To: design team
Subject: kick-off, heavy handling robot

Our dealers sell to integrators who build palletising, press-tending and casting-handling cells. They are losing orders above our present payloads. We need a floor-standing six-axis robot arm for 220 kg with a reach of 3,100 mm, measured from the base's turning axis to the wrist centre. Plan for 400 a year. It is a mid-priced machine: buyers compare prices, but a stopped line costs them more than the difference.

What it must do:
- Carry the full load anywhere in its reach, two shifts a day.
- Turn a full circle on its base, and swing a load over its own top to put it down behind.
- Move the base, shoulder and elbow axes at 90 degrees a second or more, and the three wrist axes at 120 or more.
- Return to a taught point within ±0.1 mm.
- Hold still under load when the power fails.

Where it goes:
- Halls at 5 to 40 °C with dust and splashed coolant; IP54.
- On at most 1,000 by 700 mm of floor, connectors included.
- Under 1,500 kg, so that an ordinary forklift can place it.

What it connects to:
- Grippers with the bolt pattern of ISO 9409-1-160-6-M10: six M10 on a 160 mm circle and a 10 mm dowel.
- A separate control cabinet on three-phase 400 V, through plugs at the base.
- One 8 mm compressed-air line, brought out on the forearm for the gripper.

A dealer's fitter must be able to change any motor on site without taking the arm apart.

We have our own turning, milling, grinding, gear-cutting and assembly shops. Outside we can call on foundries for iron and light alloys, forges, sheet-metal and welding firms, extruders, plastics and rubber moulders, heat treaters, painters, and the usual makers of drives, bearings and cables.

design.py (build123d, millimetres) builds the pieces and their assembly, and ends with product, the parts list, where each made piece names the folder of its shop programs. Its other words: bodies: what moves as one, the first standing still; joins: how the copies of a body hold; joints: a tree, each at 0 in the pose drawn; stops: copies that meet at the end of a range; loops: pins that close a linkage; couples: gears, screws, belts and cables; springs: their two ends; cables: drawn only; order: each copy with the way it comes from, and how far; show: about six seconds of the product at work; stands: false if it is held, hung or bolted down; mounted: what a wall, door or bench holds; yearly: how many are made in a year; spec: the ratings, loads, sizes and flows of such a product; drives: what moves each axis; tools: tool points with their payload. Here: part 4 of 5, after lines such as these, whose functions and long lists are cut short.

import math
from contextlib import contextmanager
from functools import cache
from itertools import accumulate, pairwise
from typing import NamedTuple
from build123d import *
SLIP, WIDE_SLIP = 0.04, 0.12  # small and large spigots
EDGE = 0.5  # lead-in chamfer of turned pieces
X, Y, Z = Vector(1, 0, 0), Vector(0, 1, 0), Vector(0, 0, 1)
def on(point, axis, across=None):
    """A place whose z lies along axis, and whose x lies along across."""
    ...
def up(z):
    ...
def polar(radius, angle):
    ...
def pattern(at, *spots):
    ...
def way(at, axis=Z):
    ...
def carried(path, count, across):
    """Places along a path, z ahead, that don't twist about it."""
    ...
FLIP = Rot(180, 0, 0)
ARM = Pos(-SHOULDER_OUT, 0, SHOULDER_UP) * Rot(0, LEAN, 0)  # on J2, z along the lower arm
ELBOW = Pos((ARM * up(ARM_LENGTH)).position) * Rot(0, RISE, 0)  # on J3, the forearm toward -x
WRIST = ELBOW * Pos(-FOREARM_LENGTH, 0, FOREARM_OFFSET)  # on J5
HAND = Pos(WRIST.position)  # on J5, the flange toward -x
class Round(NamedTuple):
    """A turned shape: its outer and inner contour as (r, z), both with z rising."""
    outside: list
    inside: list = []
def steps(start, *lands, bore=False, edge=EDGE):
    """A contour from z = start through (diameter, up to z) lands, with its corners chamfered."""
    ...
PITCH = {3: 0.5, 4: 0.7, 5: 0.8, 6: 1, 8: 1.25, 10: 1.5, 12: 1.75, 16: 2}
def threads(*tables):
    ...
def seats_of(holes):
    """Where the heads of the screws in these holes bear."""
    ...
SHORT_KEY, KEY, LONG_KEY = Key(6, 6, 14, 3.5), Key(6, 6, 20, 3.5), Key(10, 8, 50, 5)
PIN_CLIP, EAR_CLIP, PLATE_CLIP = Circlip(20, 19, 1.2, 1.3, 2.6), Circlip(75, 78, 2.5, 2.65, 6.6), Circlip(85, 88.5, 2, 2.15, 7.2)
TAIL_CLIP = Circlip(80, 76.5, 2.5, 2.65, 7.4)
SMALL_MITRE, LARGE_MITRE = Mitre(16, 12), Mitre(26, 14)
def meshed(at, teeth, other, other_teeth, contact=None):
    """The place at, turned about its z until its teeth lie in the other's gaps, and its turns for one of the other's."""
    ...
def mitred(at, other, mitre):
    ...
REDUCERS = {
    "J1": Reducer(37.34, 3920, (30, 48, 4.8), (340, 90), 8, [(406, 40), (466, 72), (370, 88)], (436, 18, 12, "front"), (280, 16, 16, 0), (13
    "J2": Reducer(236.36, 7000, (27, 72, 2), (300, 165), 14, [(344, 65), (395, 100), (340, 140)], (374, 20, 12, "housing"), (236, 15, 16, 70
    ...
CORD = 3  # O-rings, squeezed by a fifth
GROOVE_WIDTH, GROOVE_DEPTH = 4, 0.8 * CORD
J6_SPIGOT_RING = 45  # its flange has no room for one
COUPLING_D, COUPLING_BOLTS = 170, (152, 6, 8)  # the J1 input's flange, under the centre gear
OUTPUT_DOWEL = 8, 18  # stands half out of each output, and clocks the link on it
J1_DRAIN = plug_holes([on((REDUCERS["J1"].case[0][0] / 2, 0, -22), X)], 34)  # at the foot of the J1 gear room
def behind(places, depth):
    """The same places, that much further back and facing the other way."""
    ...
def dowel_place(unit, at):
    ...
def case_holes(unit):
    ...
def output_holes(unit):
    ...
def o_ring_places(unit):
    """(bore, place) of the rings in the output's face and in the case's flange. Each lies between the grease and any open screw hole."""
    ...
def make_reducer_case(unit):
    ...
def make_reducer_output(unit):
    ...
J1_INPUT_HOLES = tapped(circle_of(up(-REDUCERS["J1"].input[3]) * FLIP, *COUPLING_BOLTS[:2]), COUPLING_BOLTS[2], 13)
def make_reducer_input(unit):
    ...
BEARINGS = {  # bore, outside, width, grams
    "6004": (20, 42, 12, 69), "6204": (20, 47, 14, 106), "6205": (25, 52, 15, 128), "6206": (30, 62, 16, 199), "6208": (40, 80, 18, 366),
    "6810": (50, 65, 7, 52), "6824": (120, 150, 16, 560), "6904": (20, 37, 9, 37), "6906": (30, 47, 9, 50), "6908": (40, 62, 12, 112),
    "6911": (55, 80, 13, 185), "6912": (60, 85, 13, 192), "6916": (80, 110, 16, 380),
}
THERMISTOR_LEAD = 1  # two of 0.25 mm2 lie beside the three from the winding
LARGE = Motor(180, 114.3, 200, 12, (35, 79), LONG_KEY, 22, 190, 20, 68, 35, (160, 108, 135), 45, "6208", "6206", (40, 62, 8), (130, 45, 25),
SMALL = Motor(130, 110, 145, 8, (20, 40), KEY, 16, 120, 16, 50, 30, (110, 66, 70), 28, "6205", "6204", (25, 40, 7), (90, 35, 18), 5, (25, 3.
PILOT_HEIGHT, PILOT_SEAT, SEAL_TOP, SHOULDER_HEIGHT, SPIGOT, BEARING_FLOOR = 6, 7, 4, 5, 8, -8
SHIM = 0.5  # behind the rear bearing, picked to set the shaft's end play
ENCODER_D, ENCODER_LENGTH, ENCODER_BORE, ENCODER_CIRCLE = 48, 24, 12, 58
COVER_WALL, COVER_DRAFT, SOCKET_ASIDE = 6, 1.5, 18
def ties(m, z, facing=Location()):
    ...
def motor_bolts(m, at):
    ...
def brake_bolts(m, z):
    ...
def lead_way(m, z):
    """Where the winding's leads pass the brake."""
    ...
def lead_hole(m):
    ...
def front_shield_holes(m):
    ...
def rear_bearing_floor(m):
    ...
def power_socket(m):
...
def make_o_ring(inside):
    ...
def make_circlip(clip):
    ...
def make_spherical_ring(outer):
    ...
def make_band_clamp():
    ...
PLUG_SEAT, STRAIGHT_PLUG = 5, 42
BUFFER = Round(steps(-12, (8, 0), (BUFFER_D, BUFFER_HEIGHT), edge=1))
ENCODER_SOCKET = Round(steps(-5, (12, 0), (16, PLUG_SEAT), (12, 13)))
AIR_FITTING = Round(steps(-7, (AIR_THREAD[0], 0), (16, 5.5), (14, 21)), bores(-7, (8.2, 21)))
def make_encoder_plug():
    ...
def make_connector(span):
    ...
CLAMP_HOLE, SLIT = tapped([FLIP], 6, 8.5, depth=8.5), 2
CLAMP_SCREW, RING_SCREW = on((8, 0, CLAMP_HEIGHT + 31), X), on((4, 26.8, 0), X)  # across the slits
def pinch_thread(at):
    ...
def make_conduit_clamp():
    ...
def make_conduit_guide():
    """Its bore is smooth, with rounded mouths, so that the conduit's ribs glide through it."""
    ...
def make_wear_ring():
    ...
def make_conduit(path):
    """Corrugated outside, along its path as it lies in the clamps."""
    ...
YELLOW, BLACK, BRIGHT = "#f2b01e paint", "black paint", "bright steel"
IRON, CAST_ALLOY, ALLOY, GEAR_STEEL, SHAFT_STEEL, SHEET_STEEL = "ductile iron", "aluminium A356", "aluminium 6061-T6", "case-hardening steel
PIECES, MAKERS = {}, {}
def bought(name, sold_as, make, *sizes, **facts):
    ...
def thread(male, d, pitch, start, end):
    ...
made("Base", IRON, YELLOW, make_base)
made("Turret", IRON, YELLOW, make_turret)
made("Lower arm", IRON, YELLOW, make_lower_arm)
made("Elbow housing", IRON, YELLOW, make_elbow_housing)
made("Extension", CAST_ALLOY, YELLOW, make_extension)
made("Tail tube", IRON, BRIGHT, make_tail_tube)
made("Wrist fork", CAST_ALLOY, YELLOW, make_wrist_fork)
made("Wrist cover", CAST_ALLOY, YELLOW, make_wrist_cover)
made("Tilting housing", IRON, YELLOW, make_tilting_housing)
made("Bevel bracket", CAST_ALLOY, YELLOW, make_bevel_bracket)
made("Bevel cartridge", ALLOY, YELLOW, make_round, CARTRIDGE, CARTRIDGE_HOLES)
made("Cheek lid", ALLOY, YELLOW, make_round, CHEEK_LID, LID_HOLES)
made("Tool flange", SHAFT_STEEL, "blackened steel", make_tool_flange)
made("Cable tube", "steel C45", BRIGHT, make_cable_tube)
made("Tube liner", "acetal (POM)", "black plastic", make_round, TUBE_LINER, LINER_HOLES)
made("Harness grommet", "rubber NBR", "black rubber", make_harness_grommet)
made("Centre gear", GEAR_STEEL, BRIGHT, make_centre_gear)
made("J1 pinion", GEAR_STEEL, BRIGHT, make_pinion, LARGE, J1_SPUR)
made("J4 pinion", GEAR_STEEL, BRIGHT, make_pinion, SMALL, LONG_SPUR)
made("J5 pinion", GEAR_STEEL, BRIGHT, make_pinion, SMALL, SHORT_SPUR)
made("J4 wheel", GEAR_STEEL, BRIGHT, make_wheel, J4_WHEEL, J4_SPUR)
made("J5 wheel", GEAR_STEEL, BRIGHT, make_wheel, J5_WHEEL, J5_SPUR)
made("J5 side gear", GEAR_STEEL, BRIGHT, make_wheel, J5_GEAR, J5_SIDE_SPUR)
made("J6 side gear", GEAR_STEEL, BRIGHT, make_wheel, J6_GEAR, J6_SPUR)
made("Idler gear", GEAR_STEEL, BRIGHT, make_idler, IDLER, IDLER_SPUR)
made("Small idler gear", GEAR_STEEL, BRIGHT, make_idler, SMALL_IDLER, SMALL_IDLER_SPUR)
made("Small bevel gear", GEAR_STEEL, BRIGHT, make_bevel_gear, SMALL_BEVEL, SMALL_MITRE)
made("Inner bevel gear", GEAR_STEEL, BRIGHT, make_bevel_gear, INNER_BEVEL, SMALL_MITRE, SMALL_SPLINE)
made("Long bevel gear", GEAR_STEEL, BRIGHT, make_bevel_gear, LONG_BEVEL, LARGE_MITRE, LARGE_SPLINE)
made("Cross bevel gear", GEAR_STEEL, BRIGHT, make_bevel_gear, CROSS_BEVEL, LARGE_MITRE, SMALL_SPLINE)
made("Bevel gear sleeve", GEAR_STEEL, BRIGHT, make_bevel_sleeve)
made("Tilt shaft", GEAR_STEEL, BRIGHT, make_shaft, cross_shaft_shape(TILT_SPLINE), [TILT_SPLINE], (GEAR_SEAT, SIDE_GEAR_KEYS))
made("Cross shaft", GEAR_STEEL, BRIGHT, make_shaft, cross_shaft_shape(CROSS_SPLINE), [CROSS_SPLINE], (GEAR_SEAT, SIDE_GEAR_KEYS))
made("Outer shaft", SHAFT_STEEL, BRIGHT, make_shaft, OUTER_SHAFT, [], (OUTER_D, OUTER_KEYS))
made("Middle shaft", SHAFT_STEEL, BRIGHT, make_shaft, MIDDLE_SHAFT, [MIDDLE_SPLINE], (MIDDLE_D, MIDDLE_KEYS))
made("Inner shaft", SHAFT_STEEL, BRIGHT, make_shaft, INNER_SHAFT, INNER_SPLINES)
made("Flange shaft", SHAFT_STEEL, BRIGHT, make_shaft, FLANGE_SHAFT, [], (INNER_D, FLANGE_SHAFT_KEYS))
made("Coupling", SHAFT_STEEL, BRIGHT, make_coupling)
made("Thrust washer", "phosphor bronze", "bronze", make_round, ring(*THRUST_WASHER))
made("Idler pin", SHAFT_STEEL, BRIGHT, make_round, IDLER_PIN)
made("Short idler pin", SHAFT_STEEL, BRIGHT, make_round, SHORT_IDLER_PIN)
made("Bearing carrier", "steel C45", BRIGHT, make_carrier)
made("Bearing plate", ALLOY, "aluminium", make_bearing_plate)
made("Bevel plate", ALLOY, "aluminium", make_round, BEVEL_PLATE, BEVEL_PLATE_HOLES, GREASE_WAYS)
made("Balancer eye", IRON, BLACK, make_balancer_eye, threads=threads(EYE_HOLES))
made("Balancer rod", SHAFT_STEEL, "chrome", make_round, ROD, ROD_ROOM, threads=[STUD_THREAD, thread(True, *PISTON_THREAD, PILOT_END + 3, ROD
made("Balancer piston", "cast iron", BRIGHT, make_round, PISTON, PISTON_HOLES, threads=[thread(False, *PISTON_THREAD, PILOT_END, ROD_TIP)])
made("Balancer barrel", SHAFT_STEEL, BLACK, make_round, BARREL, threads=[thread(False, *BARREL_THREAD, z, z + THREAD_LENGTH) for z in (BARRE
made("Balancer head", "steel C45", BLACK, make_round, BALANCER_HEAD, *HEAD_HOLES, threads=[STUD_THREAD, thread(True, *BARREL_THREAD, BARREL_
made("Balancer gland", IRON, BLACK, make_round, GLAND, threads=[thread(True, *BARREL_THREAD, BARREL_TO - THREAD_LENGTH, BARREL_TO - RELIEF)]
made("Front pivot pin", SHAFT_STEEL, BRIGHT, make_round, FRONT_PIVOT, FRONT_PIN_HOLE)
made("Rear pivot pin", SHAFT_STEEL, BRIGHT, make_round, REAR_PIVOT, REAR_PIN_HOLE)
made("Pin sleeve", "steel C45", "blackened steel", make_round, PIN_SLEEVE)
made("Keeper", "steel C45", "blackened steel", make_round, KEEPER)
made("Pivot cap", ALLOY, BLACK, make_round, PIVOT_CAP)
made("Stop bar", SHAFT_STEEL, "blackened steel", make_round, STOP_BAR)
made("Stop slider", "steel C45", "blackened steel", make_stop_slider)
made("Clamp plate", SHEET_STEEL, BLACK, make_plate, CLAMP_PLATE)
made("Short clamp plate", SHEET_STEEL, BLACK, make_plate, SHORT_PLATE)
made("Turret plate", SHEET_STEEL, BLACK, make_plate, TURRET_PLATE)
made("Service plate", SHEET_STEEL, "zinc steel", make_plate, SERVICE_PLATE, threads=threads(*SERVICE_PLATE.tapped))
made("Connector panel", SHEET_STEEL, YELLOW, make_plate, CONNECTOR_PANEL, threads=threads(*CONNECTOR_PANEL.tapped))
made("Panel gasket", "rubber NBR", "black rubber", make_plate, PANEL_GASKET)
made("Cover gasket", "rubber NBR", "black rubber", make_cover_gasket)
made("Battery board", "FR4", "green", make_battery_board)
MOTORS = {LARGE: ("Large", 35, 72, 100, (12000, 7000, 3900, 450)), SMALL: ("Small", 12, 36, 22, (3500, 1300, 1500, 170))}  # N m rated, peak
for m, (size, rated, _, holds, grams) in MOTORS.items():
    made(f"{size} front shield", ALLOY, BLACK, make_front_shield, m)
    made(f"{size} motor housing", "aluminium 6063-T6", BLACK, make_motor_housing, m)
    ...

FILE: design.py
for axis, unit in REDUCERS.items():
    name = f"cycloidal reducer with main bearings, {'sealed and filled' if axis > 'J3' else 'with lip seal'}, {unit.ratio}:1, {unit.rated} N m"
    bought(f"{axis} reducer case", name, make_reducer_case, unit, material="steel", finish=YELLOW, grams=1000 * unit.kilograms[0], threads=threads(case_holes(unit), *[J1_DRAIN] * (axis == "J1")))
    bought(f"{axis} reducer output", name, make_reducer_output, unit, material="steel", finish=YELLOW if axis == "J4" else BRIGHT, grams=1000 * unit.kilograms[1], threads=threads(output_holes(unit)))
    bought(f"{axis} reducer input", name, make_reducer_input, unit, material="steel", finish=BRIGHT, grams=1000 * unit.kilograms[2], threads=threads(*[J1_INPUT_HOLES] * (axis == "J1")))

ENCODER = "multi-turn absolute encoder, 23 bit, 5 V, hollow shaft 12"
bought("Encoder", ENCODER, make_encoder_body, material="aluminium", finish="black plastic", grams=90)
bought("Encoder hub", ENCODER, make_encoder_hub, material="steel", finish=BRIGHT, grams=25)
bought("Encoder socket", "keyed socket M12, 8 poles, 30 V 2 A", make_round, ENCODER_SOCKET, material="brass", finish="nickel", grams=15, threads=[thread(True, 12, 1, 0, -5), thread(True, 12, 1, PLUG_SEAT, 13)])
bought("Encoder plug", "keyed plug M12, 8 poles, 30 V 2 A", make_encoder_plug, material="PA6", finish="black plastic", grams=20, threads=[thread(False, 12, 1, PLUG_SEAT, 14)])
bought("Power connector", "modular bulkhead connector 24 B, keyed, 10 poles 1000 V 70 A, 12 poles 10 A", make_connector, SCREW_SPANS[0], material="aluminium", finish="grey paint", grams=420)
bought("Signal connector", "heavy-duty bulkhead connector 10 B, 42 poles, 250 V 10 A, keyed", make_connector, SCREW_SPANS[1], material="aluminium", finish="grey paint", grams=220)
bought("Wrist connector", "modular bulkhead connector 16 B, keyed, 9 poles 690 V 40 A, 12 poles 10 A", make_connector, SCREW_SPANS[2], material="aluminium", finish="grey paint", grams=320)
bought("Air fitting", "through-wall air union G1/4 for 8 mm hose, 10 bar", make_round, AIR_FITTING, material="brass", finish="nickel", grams=22, threads=[thread(True, *AIR_THREAD, 0, -7)])
bought("Grease plug", "self-sealing taper plug DIN 906 M10x1, steel, hexagon socket 5", make_taper_plug, material=SHEET_STEEL, finish="zinc steel", grams=4, threads=[thread(True, 10, 1, 0, -8)])
for name, sold_as in (("Charging valve", "nitrogen charging and gauge valve M10x1, 400 bar"), ("Burst plug", "burst disc plug M10x1, opens at 360 bar")):
    bought(name, sold_as, make_valve, material="steel", finish="zinc steel", grams=8, threads=[thread(True, 10, 1, -1.5, -8)])
bought("Buffer", f"polyurethane buffer {BUFFER_D} x {BUFFER_HEIGHT}, 90 Shore A, on a steel plate with stud M8", make_round, BUFFER, material="rubber", finish="black rubber", grams=20, threads=[thread(True, 8, PITCH[8], 0, -12)])
bought("Stop ring", "polyurethane buffer pad 64 x 44 x 15, bore 25", make_stop_ring, material="rubber", finish="black rubber", grams=40)
bought("Bellows", "rod bellows 84, cuffs 60 and 72, with breather, nbr", make_bellows, material="rubber", finish="black rubber", grams=200)
bought("Band clamp", "worm-drive band clamp 60 to 80, 9 wide", make_band_clamp, material="stainless steel 304", finish="blackened steel", grams=22)
bought("Rod seal", "gas spring rod seal 56 x 66 x 7, polyurethane u-cup, 400 bar", make_rod_seal, *ROD_SEAL, material="TPU", finish="blue", grams=7)
bought("Wiper", "rod wiper 56 x 64 x 4, polyurethane", make_rod_seal, *WIPER, material="TPU", finish="blue", grams=3)
for name, outside in (("Rod band", ROD_D + 2 * BAND[0]), ("Piston band", BARREL_BORE - SLIP)):
    bought(name, f"split guide band {BAND[1]} x {BAND[0]}, bronze-filled ptfe", make_round, ring(outside, outside - 2 * BAND[0], BAND[1]), material="PTFE", finish="brown plastic", grams=9, flexible=True)
bought("Back-up ring", "split back-up ring 71.7 x 76.5 x 1.4, ptfe", make_round, ring(BARREL_BORE, BARREL_BORE - 2 * GROOVE_DEPTH, BACK_UP), material="PTFE", finish="white plastic", grams=2, flexible=True)
for which, grams in (("inner", 240), ("outer", 320)):
    bought(f"Spherical bearing {which} ring", "maintenance-free spherical plain bearing GE50 UK-2RS, 50 x 75 x 35", make_spherical_ring, which == "outer", material="bearing steel 100Cr6", finish=BRIGHT, grams=grams)
bought("Conduit clamp", "slit conduit holder for 45, polyamide, with inserts M6 and M4", make_conduit_clamp, material="PA6", finish="black plastic", grams=40, threads=threads(CLAMP_HOLE, pinch_thread(CLAMP_SCREW)))
bought("Conduit guide", "gliding conduit holder for 45, polyamide, with insert M6", make_conduit_guide, material="PA6", finish="black plastic", grams=40, threads=threads(CLAMP_HOLE._replace(thread=8)))
bought("Wear ring", "slit ball protector for conduit 45, polyamide, with insert M4", make_wear_ring, material="PA6", finish="black plastic", grams=55, threads=threads(pinch_thread(RING_SCREW)))
bought("Needle bearing", "sealed drawn cup needle bearing HK2016-2RS, 20 x 26 x 16", make_round, ring(NEEDLES[0], CROSS_SHAFT_D + 2 * SLIP, NEEDLES[1], EDGE), material="bearing steel 100Cr6", finish=BRIGHT, grams=19)
bought("Support washer", "ground spacer ring 20 x 25 x 5", make_round, ring(SPACER[0], PIN_CLIP.seat + 0.1, SPACER[1]), material="spring steel", finish=BRIGHT, grams=7)
for name, kind, clip, grams in (("Circlip", "shaft circlip DIN 471", PIN_CLIP, 1.3), ("Ear circlip", "bore circlip DIN 472", EAR_CLIP, 19), ("Plate circlip", "bore circlip, light series", PLATE_CLIP, 17), ("Tail circlip", "shaft circlip DIN 471", TAIL_CLIP, 27)):
    bought(name, f"{kind} {clip.seat} x {clip.thickness}, groove {clip.groove} x {clip.width}", make_circlip, clip, material="spring steel", finish="blackened spring steel", grams=grams, flexible=True)
bought("Flange washer", "hardened washer ISO 7092 M10, 300 HV, 10.5 x 18 x 1.6", make_round, ring(*EXTENSION_WASHER), material="steel C45", finish=YELLOW, grams=2)
bought("Output dowel", f"ISO2338 {OUTPUT_DOWEL[0]}x{OUTPUT_DOWEL[1]}", make_round, Round(steps(0, OUTPUT_DOWEL)))
bought("Dowel", f"ISO2338 {DOWEL[0]}x{DOWEL[1]}", make_round, Round(steps(0, DOWEL)))
bought("Board standoff", f"STANDOFF M3x{STANDOFF[1]}", make_round, ring(STANDOFF[0], 3, STANDOFF[1]))
bought("Earth stud", "STUD M6x16", make_round, Round([(3, 0), (3, 15.4), (2.4, 16)]))
bought("Earth washer", "toothed lock washer DIN 6798 A 6.4", make_round, ring(11, 6.4, LOCK_WASHER), material="spring steel", finish=BRIGHT, grams=0.4)
bought("Earth nut", "ISO4032 M6", make_nut)

# ---------------------------------------------------------------- Assembly, in the order in which it goes together
COPIES, BODIES, JOINS, ORDER = {}, {"base": []}, [], []
BENCHES = [ORDER]


def fit(piece, body, at, pressed=None):
    COPIES.setdefault(piece, []).append(at)
    BODIES.setdefault(body, []).append(name := f"{piece}-{len(COPIES[piece])}")
    if pressed:
        join(name, pressed)
    return name


def join(one, other, how="press"):
    JOINS.append([one, other, how])


def step(names, at, travel, **words):
    """They come along the z of that place: from above it, or from below if the travel is negative."""
    BENCHES[-1].append({"put": names} | ({"from": list(way(at) * math.copysign(1, travel)), "travel": abs(travel)} if travel else {}) | words)


def put(piece, body, at, travel=0, pressed=None, **words):
    step([name := fit(piece, body, at, pressed)], at, travel, **words)
    return name


@contextmanager
def group(name, at, travel, **words):
    BENCHES.append([])
    yield
    ORDER.append({"group": name, "steps": BENCHES.pop()})
    step([f"@{name}"], at, travel, **words)


def screw(size, length, finish):
    return bought(f"{'Painted screw' if finish == YELLOW else 'Screw'} M{size}x{length}", f"ISO4762 M{size}x{length}", make_screw, size, length, finish=finish)


def sunk_screws(size, length, body, frame, places, travel=0):
    """With a locking compound that also seals the thread, for some of their holes go through a gear room's wall."""
    piece = bought(f"Sunk screw M{size}x{length}", f"ISO10642 M{size}x{length}", make_sunk_screw, size, length)
    step([fit(piece, body, frame * at) for at in places], frame * places[0], travel or length + 2)


def screws(size, length, body, frame, places, finish="blackened steel"):
    """Class 12.9; all that hold a drive are tightened to torque, with locking compound."""
    step([fit(screw(size, length, finish), body, frame * at) for at in places], frame * places[0], length + 2)


def plugs(body, frame, holes):
    for at in holes.places:
        put("Grease plug", body, frame * at * up(-2), 15)


def bearing(size, at, travel, inner, outer):
    """inner, outer: the body of each ring, and the copy that it is pressed to if that is there yet."""
    bore_d, outside, width, grams = BEARINGS[size]
    name = f"deep groove ball bearing {size}-2RS {'C4' if size == '6906' else 'C3'}, {bore_d} x {outside} x {width}"  # with that clearance they bear a tight fit on both rings
    pieces = [bought(f"Bearing {size} {which} ring", name, make_bearing_ring, size, which == "outer", material="bearing steel 100Cr6", finish=BRIGHT, grams=round(share * grams)) for which, share in (("inner", 0.3), ("outer", 0.7))]
    step(rings := [fit(piece, body, at, *seat) for piece, (body, *seat) in zip(pieces, (inner, outer))], at, travel)
    return rings


def shaft_seal(sizes, body, at, travel, housing):
    name, lip = " x ".join(map(str, sizes)), "fkm" if sizes == LARGE.seal else "nbr"  # the large motors' shafts are too fast for nitrile
    put(bought(f"Shaft seal {sizes[0]}", f"rotary shaft seal {name}, type A, {lip}", make_shaft_seal, *sizes, material="rubber", finish="black rubber", grams=sizes[1] // 3), body, at, travel, housing)


def o_ring(inside, body, at, travel=0):
    piece = bought(f"O-ring {inside}", f"ORING {inside}x{CORD}", make_o_ring, inside)
    put(piece, body, at, travel, **({} if travel else {"in_place": "opened"}))


def shim(body, at, travel):
    """Behind a 6906, picked to set its mitre gear's backlash."""
    put("Small shim", body, at, travel)


def keys(body, shaft, diameter, seats):
    for key, z in seats:
        name = f"{key.width} x {key.height} x {key.length}"
        piece = bought(f"Key {name.replace(' ', '')}", f"parallel key DIN6885 A {name}, steel C45", make_key, key, material="steel C45", finish=BRIGHT, grams=round(0.0074 * key.width * key.height * key.length, 1))
        put(piece, body, shaft * on((diameter / 2 - key.sunk, 0, z), X, Z), 10)


def reducer(axis, case, output, drive):
    """case, output, drive: the body and the place of each of its three parts."""
    step(parts := [fit(f"{axis} reducer {part}", *where) for part, where in (("case", case), ("output", output), ("input", drive))], Location(), 0)
    put("Output dowel", output[0], dowel_place(REDUCERS[axis], output[1]) * up(-OUTPUT_DOWEL[1] / 2), 15, parts[1])
    for (inside, at), (body, frame) in zip(o_ring_places(REDUCERS[axis]), (output, case)):
        o_ring(inside, body, frame * at, 8)
    if axis == "J6":
        o_ring(REDUCERS[axis].case[-1][0] - 5, case[0], case[1] * up(-J6_SPIGOT_RING))


def output_screws(axis, length, body, frame):
    screws(REDUCERS[axis].output_bolts[2], length, body, frame, seats_of(output_holes(REDUCERS[axis])))


def case_screws(axis, length, body, frame):
    screws(REDUCERS[axis].case_bolts[2], length, body, frame, seats_of(case_holes(REDUCERS[axis])))


AXES = {}  # of each motor: its sizes, body and place, its rotor's place, and the copies of stator and rotor
PLUG_TURNS = {"J3": 90}  # its angled power plug is turned up toward the conduit's end


def power_plug(axis, m):
    return power_socket(m) * Rot(0, 0, PLUG_TURNS.get(axis, 0))


@contextmanager
def motor(axis, m, body, at, spun, travel):
    """Builds a motor on the bench, yields its shaft to take a pinion, and bolts it on."""
    size, turning, width = MOTORS[m][0], f"{axis} rotor", BEARINGS[m.front_bearing][2]
    with group(f"{axis} motor", at, -travel):
        front = put(f"{size} front shield", body, at)
        shaft_seal(m.seal, body, at * up(SEAL_TOP - m.seal[2]), 20, front)
        with group(f"{axis} rotor", at, -130):
            shaft = put(f"{size} motor shaft", turning, spun)
            join(rotor := put(f"{size} rotor", turning, spun * up(m.middle), -260), shaft, "glue")
            bearing(m.front_bearing, spun * up(BEARING_FLOOR - width), 120, (turning, shaft), (body, front))
            rear_rings = bearing(m.rear_bearing, spun * up(rear_bearing_floor(m)), -110, (turning, shaft), (body,))
        with group(f"{axis} stator", at, -320):
            housing = put(f"{size} motor housing", body, at)
            join(stator := put(f"{size} stator", body, at * up(m.middle), 200), housing, "glue")
        screws(m.tie, 20, body, at, seats_of(front_shield_holes(m)[1]))
        put(f"{size} shim", body, at * up(rear_bearing_floor(m) - SHIM), -110)
        join(rear_rings[1], put(f"{size} rear shield", body, at, -110))
        keys(turning, spun, m.brake[2], [m.brake_key])
        step([fit(f"{size} brake", body, at), disc := fit(f"{size} brake disc", turning, spun)], at, -80)
        screws(5, m.brake[1] + 10, body, at, brake_bolts(m, m.encoder_face))
        step([fit("Encoder", body, at * up(m.encoder_face)), hub := fit("Encoder hub", turning, spun * up(m.encoder_face))], at, -35)
        for bonded in (disc, hub):
            join(bonded, shaft, "glue")
        screws(4, 10, body, at, encoder_bolts(m.encoder_face - 3))
        put(f"{size} motor cover", body, at, -85)
        screws(m.tie, 5 * math.ceil((m.cover + m.back + m.tie) / 5), body, at, ties(m, m.cover_end, FLIP))
        for kind, socket in ((m.plug.name, power_plug(axis, m)), ("Encoder", encoder_socket(m))):
            put(f"{kind} socket", body, at * socket, 12)
            put(f"{kind} plug", body, at * socket, 15)
        keys(turning, spun, m.shaft[0], [(m.key, m.key_at)])
        o_ring(math.floor(m.pilot) - 2 * GROOVE_WIDTH, body, at * up(PILOT_SEAT - 0.3 * CORD), 90)
        yield shaft
    screws(m.bolt, 40 if m is LARGE else 30, body, at, behind(motor_bolts(m, Location()), m.shield))
    AXES[axis] = m, body, at, spun, stator, rotor


def pinion(axis, m, spun, shaft, travel):
    turning, (_, thickness, *bolt) = f"{axis} rotor", m.end_washer
    put(f"{axis} pinion", turning, spun, travel, shaft)
    put(f"{MOTORS[m][0]} end washer", turning, spun * up(m.hub_end), 45)
    sunk_screws(*bolt, turning, spun, [up(m.hub_end + thickness)], 55)


# Where each gear stands, so that its teeth lie in its neighbour's gaps, and its turns for one of that neighbour's.
WORLD, FOREARM = Location(), ELBOW * forearm(0)
EXTENSION, J4_REDUCER = FOREARM * up(-ELBOW_FRONT), FOREARM * up(J4_OUTPUT - ELBOW_FRONT)
CENTRE = Rot(0, 0, J1_MOTOR_ANGLE)

J1_ROTOR, J1_STAGE = meshed(J1_MOTOR, J1_PINION_TEETH, CENTRE, CENTRE_TEETH)
TILT_AXIS, IDLER_AXIS, CROSS_AXIS = (WRIST * cross_axis(x) for x in (0, IDLER_X, CROSS_X))
LONG_AXIS, FLANGE_AXIS = FOREARM * up(CROSSING) * FLIP, HAND * on((0, 0, 0), -X, Z)
J5_IDLER, J5_IDLER_STAGE = meshed(IDLER_AXIS * up(IDLER_TO) * FLIP, SIDE_TEETH, TILT_AXIS, SIDE_TEETH)
J5_CROSS, J5_CROSS_STAGE = meshed(CROSS_AXIS, SIDE_TEETH, J5_IDLER, SIDE_TEETH)
J5_LONG, J5_LONG_STAGE = mitred(LONG_AXIS, J5_CROSS * FLIP, LARGE_MITRE)
J5_SHAFT = J4_SHAFT = J5_LONG * FLIP * up(-CROSSING)  # alike, so that the long pinion passes both wheels
J4_ROTOR, WRIST_STAGE = meshed(ELBOW * WRIST_MOTORS["J4"], PINION_TEETH, J4_SHAFT, WHEEL_TEETH)
J5_ROTOR, _ = meshed(ELBOW * WRIST_MOTORS["J5"], PINION_TEETH, J5_SHAFT, WHEEL_TEETH)
J6_SLEEVE, J6_SLEEVE_STAGE = mitred(TILT_AXIS, FLANGE_AXIS, SMALL_MITRE)
J6_IDLERS, J6_IDLER_STAGES = [], []
for x in IDLER_PLACES:
    idler_place, stage = meshed(WRIST * cross_axis(x) * up(IDLER_FROM), FAST_TEETH, [J6_SLEEVE, *J6_IDLERS][-1], FAST_TEETH)
    J6_IDLERS.append(idler_place)
    J6_IDLER_STAGES.append(stage)
J6_CROSS, J6_CROSS_STAGE = meshed(CROSS_AXIS, FAST_TEETH, J6_IDLERS[-1], FAST_TEETH)
J6_LONG, J6_LONG_STAGE = mitred(LONG_AXIS, J6_CROSS, SMALL_MITRE)
J6_SHAFT = J6_LONG * FLIP * up(-CROSSING)
STOP = Pos(STOP_X, 0, STOP_Z)
REAR_AXIS, FRONT_AXIS = on((REAR_PIN[0], 0, REAR_PIN[1]), -Y), ARM * on((FRONT_PIN[0], 0, FRONT_PIN[1]), -Y)
PANEL_BACK = PANEL * up(GASKET)
PANEL_FRONT = PANEL_BACK * up(TAPPED_SHEET)
BOARD_PLACE = PANEL_FRONT * Pos(*BOARD_AT, -STANDOFF[1]) * FLIP


def bend(start, end, *points):
    return Edge.make_spline([start.position, *map(Vector, points), end.position], [way(start), way(end)], scale=False)


def straight(start, end):
    return Edge.make_line(start.position, end.position)


# Between its grommets in the base's duct and on the turret the harness is free for 1.2 m, and lies in a loop: 150 degrees a metre at the ends of J1.
LOOP_ENDS = BULKHEAD * FLIP, up(TUBE_FOOT - 15)
LOOP_POINTS = (225, 22, 100), (135, 112, 85), (0, 190, 68), (-135, 175, 60), (-200, 60, 60), (-125, -25, 72), (-28, -14, 122)
BASE_LOOP = carried(bend(*LOOP_ENDS, *LOOP_POINTS), 14, Y)
BASE_LOOP = [at * Rot(0, 0, -BASE_LOOP[-1].orientation.Z) for at in BASE_LOOP]


def build_base():
    put("Base", "base", WORLD)
    across = STOP * on((0, 0, 0), Y)
    rings = [fit("Stop ring", "base", across * up(z)) for z in (-STOP_EARS, STOP_EARS - STOP_PAD)]
    step([*rings, fit("Stop slider", "stop slider", STOP)], WORLD, 80)
    bar = put("Stop bar", "base", across, 220, "Base-1")
    for name in rings:
        join(name, bar)
    put("Harness grommet", "base", BASE_LOOP[0] * up(-1 - GROMMET_HEIGHT), -200, "Base-1")
    put("Earth washer", "base", BASE_EARTH, 60)
    screws(6, 10, "base", BASE_EARTH, [up(LOCK_WASHER)])
    put("Panel gasket", "base", PANEL * up((1 - SQUEEZE) * GASKET / 2), 20)
    with group("connector panel", PANEL, 60):
        panel = put("Connector panel", "base", PANEL_BACK)
        step([fit("Board standoff", "base", BOARD_PLACE * Pos(x, y, -STANDOFF[1]), panel) for x, y in BOARD_SCREWS], PANEL, 15)
        put("Earth stud", "base", PANEL_BACK * Pos(*EARTH_AT), -20, panel)
        put("Earth washer", "base", PANEL_FRONT * Pos(*EARTH_AT), 20)
        put("Earth nut", "base", PANEL_FRONT * Pos(*EARTH_AT, LOCK_WASHER), 20)
        put("Air fitting", "base", PANEL_FRONT * Pos(*AIR_AT), 12)
        for piece, spot, span in zip(("Power connector", "Signal connector", "Wrist connector"), CONNECTORS, SCREW_SPANS):
            put(piece, "base", PANEL_FRONT * Pos(*spot), 25)
            screws(4, 10, "base", PANEL_FRONT * Pos(*spot, 4), pattern(WORLD, *CONNECTOR_SCREWS[span]))
        put("Battery board", "base", BOARD_PLACE, 20)
        screws(3, 6, "base", BOARD_PLACE * up(BOARD[2]), pattern(WORLD, *BOARD_SCREWS))
    screws(6, 16, "base", PANEL_FRONT, pattern(WORLD, *PANEL_SCREWS), YELLOW)


def build_turret():
    put("Dowel", "base", TUBE_DOWEL * up(-8), 30, "Base-1")
    with group("turret", WORLD, 120):
        turret = put("Turret", "turret", WORLD)
        put("Rear pivot pin", "turret", REAR_AXIS, -180, turret)
        shaft_seal(TUBE_SEAL, "turret", up(TUBE_SEAL_AT + TUBE_SEAL[2]) * FLIP, 190, turret)
        with group("J1 reducer", WORLD, -200):
            reducer("J1", ("turret", J1_REDUCER), ("base", J1_OUTPUT), ("centre gear", J1_REDUCER))
            gear = put("Centre gear", "centre gear", CENTRE, 30)
            screws(COUPLING_BOLTS[2], 30, "centre gear", CENTRE, seats_of(CENTRE_GEAR_HOLES))
            bearing("6824", CENTRE * up(CENTRE_BEARING), 30, ("centre gear", gear), ("turret", turret))
        case_screws("J1", 35, "turret", J1_REDUCER)
        put("Cable tube", "base", WORLD, -220)
        plugs("turret", J1_REDUCER, J1_DRAIN)
        plugs("turret", WORLD, TURRET_PLUGS)
    screws(16, 55, "base", WORLD, seats_of(J1_OUTPUT_HOLES))
    with group("liner", WORLD, 0, path=[[0, 0, 48], [0, 330, 0]]):
        put("Harness grommet", "turret", up(LINER_TOP - 2 - GROMMET_HEIGHT), 20, put("Tube liner", "turret", WORLD))
    screws(5, 20, "turret", WORLD, LINER_HOLES.places)
    with motor("J1", LARGE, "turret", J1_MOTOR, J1_ROTOR, 110) as shaft:
        pinion("J1", LARGE, J1_ROTOR, shaft, 90)


def build_arm():
    shoulder, elbow = ARM * J2_REDUCER, ARM * J3_REDUCER
    with group("lower arm", SHOULDER, 260):
        put("Lower arm", "arm", ARM)
        with group("J2 reducer", shoulder, -120):
            reducer("J2", ("turret", SHOULDER * up(J2_OUTPUT)), ("arm", shoulder), ("J2 rotor", J2_MOTOR * up(J2_FLANGE + J2_OUTPUT)))
        output_screws("J2", 90, "arm", shoulder)
        with group("J3 reducer", elbow, -100):
            reducer("J3", ("elbow", ELBOW * J3_CASE * up(J3_OUTPUT + RING_BACK)), ("arm", elbow), ("J3 rotor", ELBOW * J3_MOTOR * up(J3_OUTPUT + J3_FLANGE)))
        output_screws("J3", 90, "arm", elbow)
        for at in BUFFERS:
            put("Buffer", "arm", ARM * at, 15)
    screws(12, 70, "turret", WORLD, seats_of(J2_CASE_HOLES))
    with motor("J2", LARGE, "turret", J2_MOTOR, J2_MOTOR, 110):
        pass
    step([fit("Elbow housing", "elbow", ELBOW)], SHOULDER, -200)
    screws(12, 50, "elbow", ELBOW, seats_of(J3_CASE_HOLES))
    plugs("elbow", ELBOW, ELBOW_PLUGS)
    with motor("J3", LARGE, "elbow", ELBOW * J3_MOTOR, ELBOW * J3_MOTOR, 110):
        pass


def build_hand():
    put("Tilting housing", "hand", HAND)
    with group("flange shaft", FLANGE_AXIS, 180):
        plate = put("Bevel plate", "hand", FLANGE_AXIS)
        shim("hand", FLANGE_AXIS * up(MITRE_HUB_END), -20)
        rings = bearing("6906", FLANGE_AXIS * up(MITRE_BEARING), -20, ("flange shaft",), ("hand", plate))
        gear = put("Small bevel gear", "flange shaft", FLANGE_AXIS, -25, rings[0])
        with group("flange shaft with keys", FLANGE_AXIS, 45):
            put("Flange shaft", "flange shaft", FLANGE_AXIS, 0, gear)
            keys("flange shaft", FLANGE_AXIS, INNER_D, FLANGE_SHAFT_KEYS)
    sunk_screws(CARRIER_BOLTS[2], 14, "hand", FLANGE_AXIS, BEVEL_PLATE_HOLES.places, 140)
    nose = HAND * J6_REDUCER
    with group("J6 reducer", nose, 70):
        reducer("J6", ("hand", nose), ("flange", nose), ("flange shaft", nose))
    case_screws("J6", 30, "hand", nose)
    put("Tool flange", "flange", nose, 20)
    screws(10, 30, "flange", nose, seats_of(FLANGE_SCREW_HOLES))
    cheek = HAND * cross_axis(0, -HUB_HALF)
    rings = bearing("6916", cheek * up(-HAND_SEATS["support bearing"].lands[0][1]), 35, ("fork",), ("hand", "Tilting housing-1"))
    shaft_seal(SUPPORT_SEAL, "hand", cheek * FLIP, -20, "Tilting housing-1")
    plugs("hand", HAND, HAND_PLUGS)
    return rings[0]


def build_carrier(name, at, sleeve, shaft):
    """One cross axis; sleeve and shaft are its J6 and J5 members, as (body, place) and (body, place, piece)."""
    with group(name, at, 270):
        carrier = put("Bearing carrier", "fork", at)
        o_ring(CARRIER_D - 5, "fork", at * up(CARRIER_RING))
        with group(f"{name} sleeve", at, -80):
            hollow = put("Bevel gear sleeve", *sleeve)
            for z, travel in zip(NEEDLE_PLACES, (-30, 25)):
                put("Needle bearing", sleeve[0], sleeve[1] * up(z), travel, hollow)
            bearing("6908", at * up(CARRIER_BEARINGS[0]), 70, (sleeve[0], hollow), ("fork",))
        bearing("6908", at * up(CARRIER_BEARINGS[1]), 40, (sleeve[0], hollow), ("fork",))  # while the gear's end stands on the anvil
        solid = put(shaft[2], *shaft[:2], -150)
        keys(*sleeve, SLEEVE_D, [(SHORT_KEY, SLEEVE_KEY)])
        keys(*shaft[:2], GEAR_SEAT, SIDE_GEAR_KEYS)
    sunk_screws(CARRIER_BOLTS[2], 14, "fork", at, CARRIER_HOLES.places, 45)
    put("J6 side gear", *sleeve, 45, hollow)
    return carrier, solid


def build_wrist():
    fork = put("Wrist fork", "fork", WRIST)
    shaft_seal(MIDDLE_SEAL, "fork", WRIST * SEAL_HOLE.places[0] * up(-1) * FLIP, -540, fork)
    with group("hand", on((0, 0, 0), way(WRIST, -X), Y), 230):
        support = build_hand()
    tilt = WRIST * J5_REDUCER
    with group("J5 reducer", tilt, -110):
        reducer("J5", ("fork", tilt), ("hand", HAND * J5_REDUCER), ("tilt shaft", tilt))
    output_screws("J5", 70, "hand", HAND * J5_REDUCER)
    put("Cheek lid", "fork", tilt, -30)
    screws(REDUCERS["J5"].case_bolts[2], 50, "fork", tilt, seats_of(LID_HOLES), YELLOW)
    with group("bevel bracket", CROSS_AXIS, -240):
        bracket = put("Bevel bracket", "fork", CROSS_AXIS)
        o_ring(CAGE_D - 5, "fork", CROSS_AXIS * up(BRACKET_RING))
        rings = bearing("6810", J5_LONG * up(TONGUE_FACE), -15, ("middle shaft",), ("fork", bracket))
        with group("long bevels", J5_LONG, -200):
            gear = put("Long bevel gear", "middle shaft", J5_LONG, 0, rings[0])
            shim("middle shaft", J5_LONG * up(MITRE_HUB_END), -30)
            rings = bearing("6906", J6_LONG * up(MITRE_BEARING), -25, ("J6 rotor",), ("middle shaft", gear))
            put("Inner bevel gear", "J6 rotor", J6_LONG, -25, rings[0])
        with group("bevel cartridge", CROSS_AXIS, -160):
            cartridge = put("Bevel cartridge", "fork", CROSS_AXIS)
            shim("fork", CROSS_AXIS * FLIP * up(CROSS_HUB_END), -20)
            with group("cross bevel", J5_CROSS * FLIP, -20):  # the cartridge is warmed, so that the outer ring drops in
                gear = put("Cross bevel gear", "cross shaft", J5_CROSS * FLIP)
                bearing("6906", J5_CROSS * FLIP * up(BRACKET_BEARING), 20, ("cross shaft", gear), ("fork", cartridge))
            o_ring(CARTRIDGE_D - 5, "fork", CROSS_AXIS * up(CARTRIDGE_RING))
        sunk_screws(5, 14, "fork", CROSS_AXIS, CARTRIDGE_HOLES.places)
    screws(CAGE_BOLTS[2], 20, "fork", CROSS_AXIS, BRACKET_HOLES.places, YELLOW)
    carrier, tilt_shaft = build_carrier("tilt carrier", TILT_AXIS, ("tilt sleeve", J6_SLEEVE), ("tilt shaft", TILT_AXIS, "Tilt shaft"))
    join(support, carrier)
    _, cross_shaft = build_carrier("cross carrier", CROSS_AXIS, ("cross sleeve", J6_CROSS), ("cross shaft", J5_CROSS, "Cross shaft"))
    for k, (x, at) in enumerate(zip(IDLER_PLACES, J6_IDLERS), 1):
        axis, body = WRIST * cross_axis(x), f"J6 idler {k}"
        put("Idler pin" if x == IDLER_X else "Short idler pin", "fork", axis, 45, fork)
        with group(body, axis, 40):
            bearing("6904", at, 20, ("fork",), (body, put("Small idler gear", body, at)))
        put("Support washer" if x == IDLER_X else "Circlip", "fork", axis * up(SMALL_IDLER_TO), 25)
    put("J5 side gear", "tilt shaft", TILT_AXIS, 25, tilt_shaft)
    put("J5 side gear", "cross shaft", J5_CROSS, 25, cross_shaft)
    with group("J5 idler", IDLER_AXIS, 25):
        bearing("6004", J5_IDLER, 20, ("fork",), ("J5 idler", put("Idler gear", "J5 idler", J5_IDLER)))
    put("Circlip", "fork", IDLER_AXIS * up(IDLER_TO), 10)
    cover = WRIST * cross_axis(0, FORK_NEAR - GASKET)
    put("Cover gasket", "fork", cover * up(-(1 + SQUEEZE) * GASKET / 2), 25)
    put("Wrist cover", "fork", cover, 25)
    screws(6, 25, "fork", cover, seats_of(COVER_HOLES), YELLOW)
    plugs("fork", WRIST, FORK_PLUGS)
    plugs("fork", WRIST, SIDE_PLUGS)


def build_forearm():
    with group("forearm", FOREARM, 190):
        build_wrist()
        with group("extension", FOREARM, -30):
            put("Extension", "elbow", EXTENSION)
            with group("tail tube", FOREARM, EXTENSION_LENGTH):
                tail = put("Tail tube", "fork", EXTENSION)
                bearing("6916", EXTENSION * up(TAIL_BEARING), -30, ("fork", tail), ("elbow",))
                put("Tail circlip", "fork", EXTENSION * up(TAIL_BEARING - TAIL_CLIP.thickness), -15)
            with group("J4 reducer", FOREARM, 110):
                reducer("J4", ("elbow", J4_REDUCER), ("fork", J4_REDUCER), ("outer shaft", J4_SHAFT * up(J4_OUTPUT - ELBOW_FRONT)))
            case_screws("J4", 30, "elbow", J4_REDUCER)
        screws(REDUCERS["J4"].output_bolts[2], 130, "fork", EXTENSION, TAIL_HOLES.places)
        with group("outer shaft", FOREARM, -450):
            shaft = put("Outer shaft", "outer shaft", J4_SHAFT)
            shaft_seal(MIDDLE_SEAL, "outer shaft", J4_SHAFT * up(OUTER_FROM + MIDDLE_SEAL[2] + 1) * FLIP, 20, shaft)
            with group("bearing plate", FOREARM, -90):
                plate = put("Bearing plate", "elbow", FOREARM)
                for z in PLATE_RINGS:
                    o_ring(PLATE_D - 5, "elbow", FOREARM * up(z))
                bearing("6912", J4_SHAFT * up(PLATE_BEARING[0]), 35, ("outer shaft", shaft), ("elbow", plate))
                put("Plate circlip", "elbow", FOREARM * up(PLATE_BEARING[1]), 20)
                shaft_seal(PLATE_SEAL, "elbow", FOREARM * up(PLATE_TO) * FLIP, -15, plate)
            keys("outer shaft", J4_SHAFT, OUTER_D, OUTER_KEYS)
            put("J4 wheel", "outer shaft", J4_SHAFT, -55, shaft)
        with group("middle shaft", FOREARM, -1160):
            shaft = put("Middle shaft", "middle shaft", J5_SHAFT)
            for z, travel in zip(STEADIES, (-STEADY_DEPTH - 5, STEADY_DEPTH + 5)):
                put("Needle bearing", "middle shaft", J5_SHAFT * up(z), travel, shaft)
            put("Thrust washer", "middle shaft", J5_SHAFT * up(J5_HUB_END), -40)
            keys("middle shaft", J5_SHAFT, MIDDLE_D, MIDDLE_KEYS)
            wheel = put("J5 wheel", "middle shaft", J5_SHAFT, -40, shaft)
            bearing("6911", J5_SHAFT * up(-WHEEL_BEARING_FLOOR), -20, ("middle shaft", wheel), ("elbow",))
    for seat in seats_of(EXTENSION_FLANGE_HOLES):
        at = EXTENSION * seat
        for piece, lift in (("Flange washer", 0), (screw(EXTENSION_BOLTS[2], 30, YELLOW), EXTENSION_WASHER[2])):
            step([fit(piece, "elbow", at * up(lift))], at, 0, path=[list(way(at) * 45), list(way(at, X) * 90)])
    put("Inner shaft", "J6 rotor", J6_SHAFT, -1260)
    with motor("J6", SMALL, "elbow", ELBOW * WRIST_MOTORS["J6"], J6_SHAFT * up(-MOTOR_FACE), 100) as shaft:
        put("Coupling", "J6 rotor", J6_SHAFT, 50, shaft)
    for axis, spun in (("J5", J5_ROTOR), ("J4", J4_ROTOR)):
        with motor(axis, SMALL, "elbow", ELBOW * WRIST_MOTORS[axis], spun, 100) as shaft:
            pinion(axis, SMALL, spun, shaft, 50)


def seal_barrel(at):
    """An O-ring, and a back-up ring on the side away from the gas; z points toward the gas."""
    o_ring(BARREL_BORE - 5, "barrel", at * up(BACK_UP / 2))
    put("Back-up ring", "barrel", at * up(-(GROOVE_WIDTH + BACK_UP) / 2), in_place="opened")


def build_balancer():
    """It slides onto the rear pin, swings up into the arm's ear, and is filled and charged once it is pinned."""
    with group("balancer", REAR_AXIS, 200, turn={"at": list(REAR_EYE), "axis": list(-Y), "angle": 15}):
        put("Balancer rod", "rod", ROD_END)
        with group("gland", ROD_END, -400):
            gland = put("Balancer gland", "barrel", HEAD_END)
            for z in GLAND_BANDS:
                put("Rod band", "barrel", HEAD_END * up(z + 0.15), in_place="opened")
            for z in GLAND_SEALS:
                put("Rod seal", "barrel", HEAD_END * up(z + ROD_SEAL[2] + 1) * FLIP, 0, gland, in_place="opened")
            put("Wiper", "barrel", HEAD_END * up(WIPER_AT), 0, gland, in_place="opened")
            seal_barrel(HEAD_END * up(GLAND_RING) * FLIP)
        with group("piston", ROD_END, 35):
            put("Balancer piston", "rod", ROD_END)
            put("Piston band", "rod", ROD_END * up(PISTON_BAND + 0.15), in_place="opened")
        put("Balancer barrel", "barrel", HEAD_END, -140)
        with group("head", HEAD_END, -45):
            put("Balancer head", "barrel", HEAD_END)
            seal_barrel(HEAD_END * up(HEAD_RING))
            for piece, seat in zip(("Charging valve", "Burst plug"), seats_of(VALVE_HOLES)):
                put(piece, "barrel", HEAD_END * seat, 15)
        bellows = put("Bellows", "rod", ROD_END, -250)
        join(put("Band clamp", "rod", ROD_END * up(NECK_END - CUFF + 3), -40), bellows, "clamp")
        for body, end, axis, carried_by in (("rod", ROD_END, REAR_AXIS, "turret"), ("barrel", HEAD_END, FRONT_AXIS, "arm")):
            eye, middle = put("Balancer eye", body, end, -35), axis * up(-BALANCER_Y)
            step([fit("Spherical bearing inner ring", carried_by, middle), fit("Spherical bearing outer ring", body, middle, eye)], middle, 90)
        join(bellows, "Balancer eye-1", "clamp")  # the band is drawn tight once the eye is in the cuff
        put("Pin sleeve", "arm", FRONT_AXIS, -60)
    put("Keeper", "turret", REAR_AXIS * up(PIN_BEARING[1]), 45)
    screws(12, 30, "turret", REAR_AXIS * up(PIN_BEARING[1]), [up(KEEPER.outside[-1][1])])
    put("Front pivot pin", "arm", FRONT_AXIS, 270)
    put("Ear circlip", "arm", ARM * EAR_GROOVE, 45)
    put("Pivot cap", "rod", REAR_AXIS * up(EYE_HALF - BALANCER_Y), 20, "Balancer eye-1")
    put("Pivot cap", "arm", FRONT_AXIS * up(FRONT_CAP_AT), 45, "Lower arm-1")


LOWER_CLAMP, UPPER_CLAMP = (ARM * at * Pos(0, CLAMP_REACH, SHEET) for at in ARM_BRACKETS[::-1])
ARM_RUN = UPPER_CLAMP.position - LOWER_CLAMP.position
CLAMP_SLANT, END_SLANT = 32, -35  # of the conduit where it passes the elbow's clamps
CLAMPS = {
    "turret": [TURRET_BRACKET * Pos(*spot, SHEET) * Rot(0, 0, 90) for spot in TURRET_CLAMPS[::-1]],
    "lower": [on(LOWER_CLAMP.position, -Y, Y.cross(ARM_RUN))],
    "upper": [on(UPPER_CLAMP.position, -Y, Y.cross(ARM_RUN))],
    "elbow": [ELBOW * ELBOW_BRACKET * Pos(0, SHORT_REACH, SHEET) * Rot(0, 0, CLAMP_SLANT - 90)],
    "end": [ELBOW * END_BRACKET * Pos(0, CLAMP_REACH, SHEET) * Rot(0, 0, END_SLANT - 90)],
}
IN_CLAMP = {name: [at * on((0, 0, CLAMP_HEIGHT), Y) for at in places] for name, places in CLAMPS.items()}  # z along the conduit
CONDUIT_START, CONDUIT_END = on((CONDUIT_HOLE[0], HORN_FACE + 22, CONDUIT_HOLE[1]), -Y), IN_CLAMP["end"][0] * up(20)
LOWER_BALL, UPPER_BALL, OVERHANG = on((-166, -335, 677), Vector(-0.1, -0.2, 1)), IN_CLAMP["upper"][0] * up(150), 24
SERVICE = ELBOW * SERVICE_BRACKET
CLAMPED, BALL_FOOT = (IN_CLAMP["turret"][0] * up(-15), IN_CLAMP["turret"][1] * up(OVERHANG)), LOWER_BALL * up(-OVERHANG)
TURRET_RUN = Wire([bend(CONDUIT_START, CLAMPED[0], (176, -195, 476), (158, -256, 454)), straight(*CLAMPED), bend(CLAMPED[1], BALL_FOOT, (-70, -283, 454), (-128, -302, 512)), straight(BALL_FOOT, LOWER_BALL * up(OVERHANG))])
ARM_RUN_ENDS = IN_CLAMP["lower"][0] * up(-2 * OVERHANG), UPPER_BALL * up(OVERHANG)
for name, path in (("Turret conduit", TURRET_RUN), ("Arm conduit", Wire([straight(*ARM_RUN_ENDS)]))):
    bought(name, f"corrugated polyurethane conduit {CONDUIT_D} x {CONDUIT_BORE}", make_conduit, path, material="TPU", finish="black rubber", grams=round(0.35 * path.length))

def build_dress():
    brackets = (
        ("turret", "Turret plate", "turret", TURRET_BRACKET), ("lower", "Clamp plate", "arm", ARM * ARM_BRACKETS[1]), ("upper", "Clamp plate", "arm", ARM * ARM_BRACKETS[0]),
        ("elbow", "Short clamp plate", "elbow", ELBOW * ELBOW_BRACKET), ("end", "Clamp plate", "elbow", ELBOW * END_BRACKET),
    )
    for name, piece, body, at in brackets:
        with group(f"{name} clamp", at, 30):
            put(piece, body, at)
            for clamp in CLAMPS[name]:
                put("Conduit guide" if body == "arm" else "Conduit clamp", body, clamp, 15)
                screws(6, 10, body, clamp, [up(-SHEET) * FLIP])
        screws(8, 14, body, at * up(SHEET), pattern(WORLD, *BRACKET_SCREWS))
    put("Service plate", "elbow", SERVICE, 20)
    screws(6, 14, "elbow", SERVICE * up(TAPPED_SHEET), pattern(WORLD, *(hole[:2] for hole in SERVICE_PLATE.holes[:2])))
    put("Air fitting", "elbow", SERVICE * Pos(*SERVICE_AIR, TAPPED_SHEET), 12)
    # The conduit is one flexible length. It is clamped on the turret and the elbow, and glides through the arm's two guides: leaning forward
    # draws 110 of it down and straightens the bend on the turret, which leaves 665 between clamp and guide for a span of 622 at most.
    for piece, body, clamps, ball in (("Turret conduit", "turret", (1, 2), LOWER_BALL), ("Arm conduit", "conduit", (), UPPER_BALL)):
        conduit = put(piece, body, WORLD, in_place="threaded")
        for holder in (*(f"Conduit clamp-{k}" for k in clamps), put("Wear ring", body, ball, 60)):
            join(holder, conduit, "clamp")
        screws(4, 12, body, ball, [RING_SCREW])
    for body, at in zip(("turret", "turret", "elbow", "elbow"), COPIES["Conduit clamp"]):
        screws(4, 16, body, at, [CLAMP_SCREW])


build_base()
build_turret()
build_arm()
build_forearm()
build_balancer()
build_dress()


# ---------------------------------------------------------------- Harness
def via(body, frame, *points):
    return [[body, list((frame * Pos(p)).position)] for p in points]


def along(body, at, axis=Z):
    return [[body, list(at.position), list(way(at, axis))]]


def cable(diameter, *stretches, finish="black rubber"):
    return {"d": diameter, "finish": finish, "through": [point for stretch in stretches for point in stretch]}


def up_the_tube(name):
    """From its fitting on the panel through the first grommet, round the loop, and up through the second."""
    socket, aside = PANEL_ENDS[name]
    start, spot = PANEL_FRONT * Pos(socket[0] + aside, socket[1], -16 if socket in CONNECTORS else -7) * FLIP, IN_GROMMET[name]
    places = [start, *(at * spot for at in (BASE_LOOP[0] * up(-DUCT_WALL), *BASE_LOOP))]
    return [point for at in places for point in along("base", at)] + along("turret", up(LINER_TOP - 12) * spot) + along("turret", up(LINER_TOP) * spot)


def into_plug(name):
    axis, kind = name.split()
    m, body, at = AXES[axis][:3]
    mouth = at * (power_plug(axis, m) * on((-m.plug.reach, 0, m.plug.elbow), -X) if kind == "power" else encoder_socket(m) * up(STRAIGHT_PLUG))
    return along(body, mouth * up(5), -Z) + along(body, mouth, -Z)


def motor_leads(m, body, at):
    power, encoder = at * power_socket(m) * up(-8), at * encoder_socket(m) * up(-5)
    ends = [at * lead_way(m, z) for z in (m.middle - m.stator[2] / 2 - 14, m.brake_face - m.cover / 2 + 14)]
    phases = [(m.plug.lead, *polar(0.6 * m.plug.lead, 120 * k)) for k in range(3)]
    thermistor = [(THERMISTOR_LEAD, *polar(lead_hole(m) / 2 - THERMISTOR_LEAD, angle)) for angle in (-60, 60)]
    winding = [cable(d, *(along(body, end * Pos(x, y, 0), -Z) for end in ends), along(body, power * Pos(-x, y, 0))) for d, x, y in phases + thermistor]
    brake = along(body, at * Pos(math.sqrt((m.brake[0] / 2) ** 2 - SOCKET_ASIDE**2), -SOCKET_ASIDE, power_socket(m).position.Z - 6), X)
    pairs = [cable(2, along(body, at * Pos(ENCODER_D / 2 - 8, y, m.encoder_face - ENCODER_LENGTH - 2), X - Z), along(body, encoder * Pos(0, y, 0))) for y in (-1.5, 1.5)]  # supply, data
    return [*winding, cable(2, brake, along(body, power * Pos(6, 0, 0))), *pairs]


PANEL_ENDS = {  # each cable's fitting, and how far aside it leaves that
    **{f"J{k + 1} power": (CONNECTORS[0], 36 - 30 * k) for k in range(3)}, **{f"J{k + 4} power": (CONNECTORS[2], 24 - 24 * k) for k in range(3)},
    **{f"J{k + 1} signal": (CONNECTORS[1], 20 - 8 * k) for k in range(6)}, "air": (AIR_AT, 0),
}
IN_CONDUIT = {"J3 power": WORLD} | ringed([name for name in HARNESS if name[:2] not in ("J1", "J2") and name != "J3 power"], 12.6, 165)
ELBOW_LOOPS = [
    bend(ARM_RUN_ENDS[1], IN_CLAMP["elbow"][0], *((ELBOW * Pos(p)).position for p in ((42, -332, 170), (12, -229, 276), (-60, -183, 298), (-148, -176, 281)))),
    bend(IN_CLAMP["elbow"][0], CONDUIT_END * up(-40), *((ELBOW * Pos(p)).position for p in ((-288, -178, 178), (-314, -166, 100), (-335, -122, 32), (-345, -58, 4), (-332, 14, 0), (-265, 84, 12)))),
]
BUNDLE_FROM = on((40, -4, 484), Vector(1, 0.15, 0.75), Vector(0.75, 0, -1))  # where the nine cables for the elbow have closed up
RUNS = [  # body, path, and the number of its stretches
    ("turret", bend(BUNDLE_FROM, CONDUIT_START, (118, 3, 502), (157, -14, 496), (172, -52, 488)), 7), ("turret", TURRET_RUN, 14), ("conduit", straight(*ARM_RUN_ENDS), 1),
    ("elbow", ELBOW_LOOPS[0], 5), ("elbow", ELBOW_LOOPS[1], 7), ("elbow", straight(CONDUIT_END * up(-40), CONDUIT_END), 1),
]
STATIONS = [("turret", BUNDLE_FROM)]
for body, path, count in RUNS:
    STATIONS += [(body, at) for at in carried(path, count, way(STATIONS[-1][1], X))[body != "conduit" :]]


def through_conduit(spot, stations=STATIONS):
    return [point for body, at in stations for point in along(body, at * spot)]


ON_ARM = [body for body, _ in STATIONS].index("conduit")
FREE_CONDUITS = [cable(CONDUIT_D - 1, through_conduit(WORLD, stations)) for stations in (STATIONS[ON_ARM - 1 : ON_ARM + 1], STATIONS[ON_ARM + 1 :])]
STATIONS.insert(ON_ARM + 1, ("arm", STATIONS[ON_ARM][1] * up(2 * OVERHANG + ARM_RUN.length / 2)))  # between the guides the bundle keeps its place on the arm
TURRET_WAYS = {  # from the tube on
    "J1 power": [(22, 30, 500), (110, 22, 540), (178, 76, 548)], "J1 signal": [(55, 28, 462), (150, 35, 478), (225, 75, 600), (222, 85, 705)],
    "J2 power": [(-55, 50, 490), (-100, 150, 520), (-205, 185, 535)], "J2 signal": [(-30, 55, 480), (-95, 185, 500), (-235, 360, 490)],
}
ELBOW_WAYS = {
    "J3 power": [(-143, 149, 99), (-134, 186, 126), (-133, 230, 118)], "J3 signal": [(-160, 215, 56), (-165, 285, 20)],
    "J4 power": [(-150, 200, 62), (-53, 225, 237), (-40, 161, 337)], "J4 signal": [(-135, 171, 97), (-45, 224, 196), (51, 197, 314)],
    "J5 power": [(-30, 161, 104)], "J5 signal": [(-78, 128, 100), (24, 145, 101), (66, 148, 97)],
    "J6 power": [(-120, 115, 104), (-75, 36, 114)], "J6 signal": [(-105, 123, 99), (26, 47, 101), (66, 22, 93)],
}
CABLES = [
    *FREE_CONDUITS,
    *[cable(HARNESS[name], up_the_tube(name), via("turret", WORLD, *points), into_plug(name)) for name, points in TURRET_WAYS.items()],
    *[cable(HARNESS[name], up_the_tube(name), through_conduit(IN_CONDUIT[name]), via("elbow", ELBOW, *points), into_plug(name)) for name, points in ELBOW_WAYS.items()],
    cable(HARNESS["air"], up_the_tube("air"), through_conduit(IN_CONDUIT["air"]), via("elbow", ELBOW, (-184, 191, 91), (-215, 200, 122)), along("elbow", SERVICE * Pos(*SERVICE_AIR, TAPPED_SHEET - 7))),
    *[lead for m, body, at, *_ in AXES.values() for lead in motor_leads(m, body, at)],
    cable(4, along("base", BOARD_PLACE * Pos(*BOARD_PLUG, BOARD[2])), via("base", PANEL_FRONT, (5, 0, -48)), along("base", PANEL_FRONT * Pos(CONNECTORS[1][0] - 24, CONNECTORS[1][1] - 10, -16))),
    *[cable(4, along("base", PANEL_BACK * Pos(*EARTH_AT), -Z), via("base", PANEL_FRONT, turn_at), along("base", PANEL_FRONT * Pos(x - 36, y - 12, -16)), finish="green rubber") for (x, y), turn_at in zip(CONNECTORS[::2], ((20, -15, -70), (75, -58, -55)))],
    cable(4, along("base", PANEL_BACK * Pos(*EARTH_AT), -Z), along("base", BASE_EARTH * up(LOCK_WASHER + 6), -Z), finish="green rubber"),
]


def copies(piece):
    make, sizes = MAKERS[piece]
    shape = make(*sizes)
    return [at * shape for at in COPIES[piece]]


if __name__ == "__main__":
    assembly = Compound(children=[
        *copies("Base"),  # Base
        *copies("Turret"),  # Turret
        *copies("Lower arm"),  # Lower arm
        *copies("Elbow housing"),  # Elbow housing
        *copies("Extension"),  # Extension
        *copies("Tail tube"),  # Tail tube
        *copies("Wrist fork"),  # Wrist fork
        *copies("Wrist cover"),  # Wrist cover
        *copies("Tilting housing"),  # Tilting housing
        *copies("Bevel bracket"),  # Bevel bracket
        *copies("Bevel cartridge"),  # Bevel cartridge
        *copies("Cheek lid"),  # Cheek lid
        *copies("Tool flange"),  # Tool flange
        *copies("Cable tube"),  # Cable tube
        *copies("Tube liner"),  # Tube liner
        *copies("Harness grommet"),  # Harness grommet
        *copies("Centre gear"),  # Centre gear
        *copies("J1 pinion"),  # J1 pinion
        *copies("J4 pinion"),  # J4 pinion
        *copies("J5 pinion"),  # J5 pinion
        *copies("J4 wheel"),  # J4 wheel
        *copies("J5 wheel"),  # J5 wheel
        *copies("J5 side gear"),  # J5 side gear
        *copies("J6 side gear"),  # J6 side gear
        *copies("Idler gear"),  # Idler gear
        *copies("Small idler gear"),  # Small idler gear
        *copies("Small bevel gear"),  # Small bevel gear
        *copies("Inner bevel gear"),  # Inner bevel gear
        *copies("Long bevel gear"),  # Long bevel gear
        *copies("Cross bevel gear"),  # Cross bevel gear
        *copies("Bevel gear sleeve"),  # Bevel gear sleeve
        *copies("Tilt shaft"),  # Tilt shaft
        *copies("Cross shaft"),  # Cross shaft
        *copies("Outer shaft"),  # Outer shaft
        *copies("Middle shaft"),  # Middle shaft
        *copies("Inner shaft"),  # Inner shaft
        *copies("Flange shaft"),  # Flange shaft
        *copies("Coupling"),  # Coupling
        *copies("Thrust washer"),  # Thrust washer
        *copies("Idler pin"),  # Idler pin
        *copies("Short idler pin"),  # Short idler pin
        *copies("Bearing carrier"),  # Bearing carrier
        *copies("Bearing plate"),  # Bearing plate
        *copies("Bevel plate"),  # Bevel plate
        *copies("Balancer eye"),  # Balancer eye
        *copies("Balancer rod"),  # Balancer rod
        *copies("Balancer piston"),  # Balancer piston
        *copies("Balancer barrel"),  # Balancer barrel
        *copies("Balancer head"),  # Balancer head
        *copies("Balancer gland"),  # Balancer gland
        *copies("Front pivot pin"),  # Front pivot pin
        *copies("Rear pivot pin"),  # Rear pivot pin
        *copies("Pin sleeve"),  # Pin sleeve
        *copies("Keeper"),  # Keeper
        *copies("Pivot cap"),  # Pivot cap
        *copies("Stop bar"),  # Stop bar
        *copies("Stop slider"),  # Stop slider
        *copies("Clamp plate"),  # Clamp plate
        *copies("Short clamp plate"),  # Short clamp plate
        *copies("Turret plate"),  # Turret plate
        *copies("Service plate"),  # Service plate
        *copies("Connector panel"),  # Connector panel
        *copies("Panel gasket"),  # Panel gasket
        *copies("Cover gasket"),  # Cover gasket
        *copies("Battery board"),  # Battery board
        *copies("Large front shield"),  # Large front shield
        *copies("Large motor housing"),  # Large motor housing
        *copies("Large rear shield"),  # Large rear shield
        *copies("Large motor cover"),  # Large motor cover
        *copies("Large motor shaft"),  # Large motor shaft
        *copies("Large stator"),  # Large stator
        *copies("Large rotor"),  # Large rotor
        *copies("Large brake"),  # Large brake
        *copies("Large brake disc"),  # Large brake disc
        *copies("Large end washer"),  # Large end washer
        *copies("Large power socket"),  # Large power socket
        *copies("Large power plug"),  # Large power plug
        *copies("Large shim"),  # Large shim
        *copies("Small front shield"),  # Small front shield
        *copies("Small motor housing"),  # Small motor housing
        *copies("Small rear shield"),  # Small rear shield
        *copies("Small motor cover"),  # Small motor cover
        *copies("Small motor shaft"),  # Small motor shaft
        *copies("Small stator"),  # Small stator
        *copies("Small rotor"),  # Small rotor
        *copies("Small brake"),  # Small brake
        *copies("Small brake disc"),  # Small brake disc
        *copies("Small end washer"),  # Small end washer
        *copies("Power socket"),  # Power socket
        *copies("Power plug"),  # Power plug
        *copies("Small shim"),  # Small shim
        *copies("J1 reducer case"),  # J1 reducer case
        *copies("J1 reducer output"),  # J1 reducer output
        *copies("J1 reducer input"),  # J1 reducer input
        *copies("J2 reducer case"),  # J2 reducer case
        *copies("J2 reducer output"),  # J2 reducer output
        *copies("J2 reducer input"),  # J2 reducer input
        *copies("J3 reducer case"),  # J3 reducer case
        *copies("J3 reducer output"),  # J3 reducer output
        *copies("J3 reducer input"),  # J3 reducer input
        *copies("J4 reducer case"),  # J4 reducer case
        *copies("J4 reducer output"),  # J4 reducer output
        *copies("J4 reducer input"),  # J4 reducer input
        *copies("J5 reducer case"),  # J5 reducer case
        *copies("J5 reducer output"),  # J5 reducer output
        *copies("J5 reducer input"),  # J5 reducer input
        *copies("J6 reducer case"),  # J6 reducer case
        *copies("J6 reducer output"),  # J6 reducer output
        *copies("J6 reducer input"),  # J6 reducer input
        *copies("Encoder"),  # Encoder
        *copies("Encoder hub"),  # Encoder hub
        *copies("Encoder socket"),  # Encoder socket
        *copies("Encoder plug"),  # Encoder plug
        *copies("Power connector"),  # Power connector
        *copies("Signal connector"),  # Signal connector
        *copies("Wrist connector"),  # Wrist connector
        *copies("Air fitting"),  # Air fitting
        *copies("Grease plug"),  # Grease plug
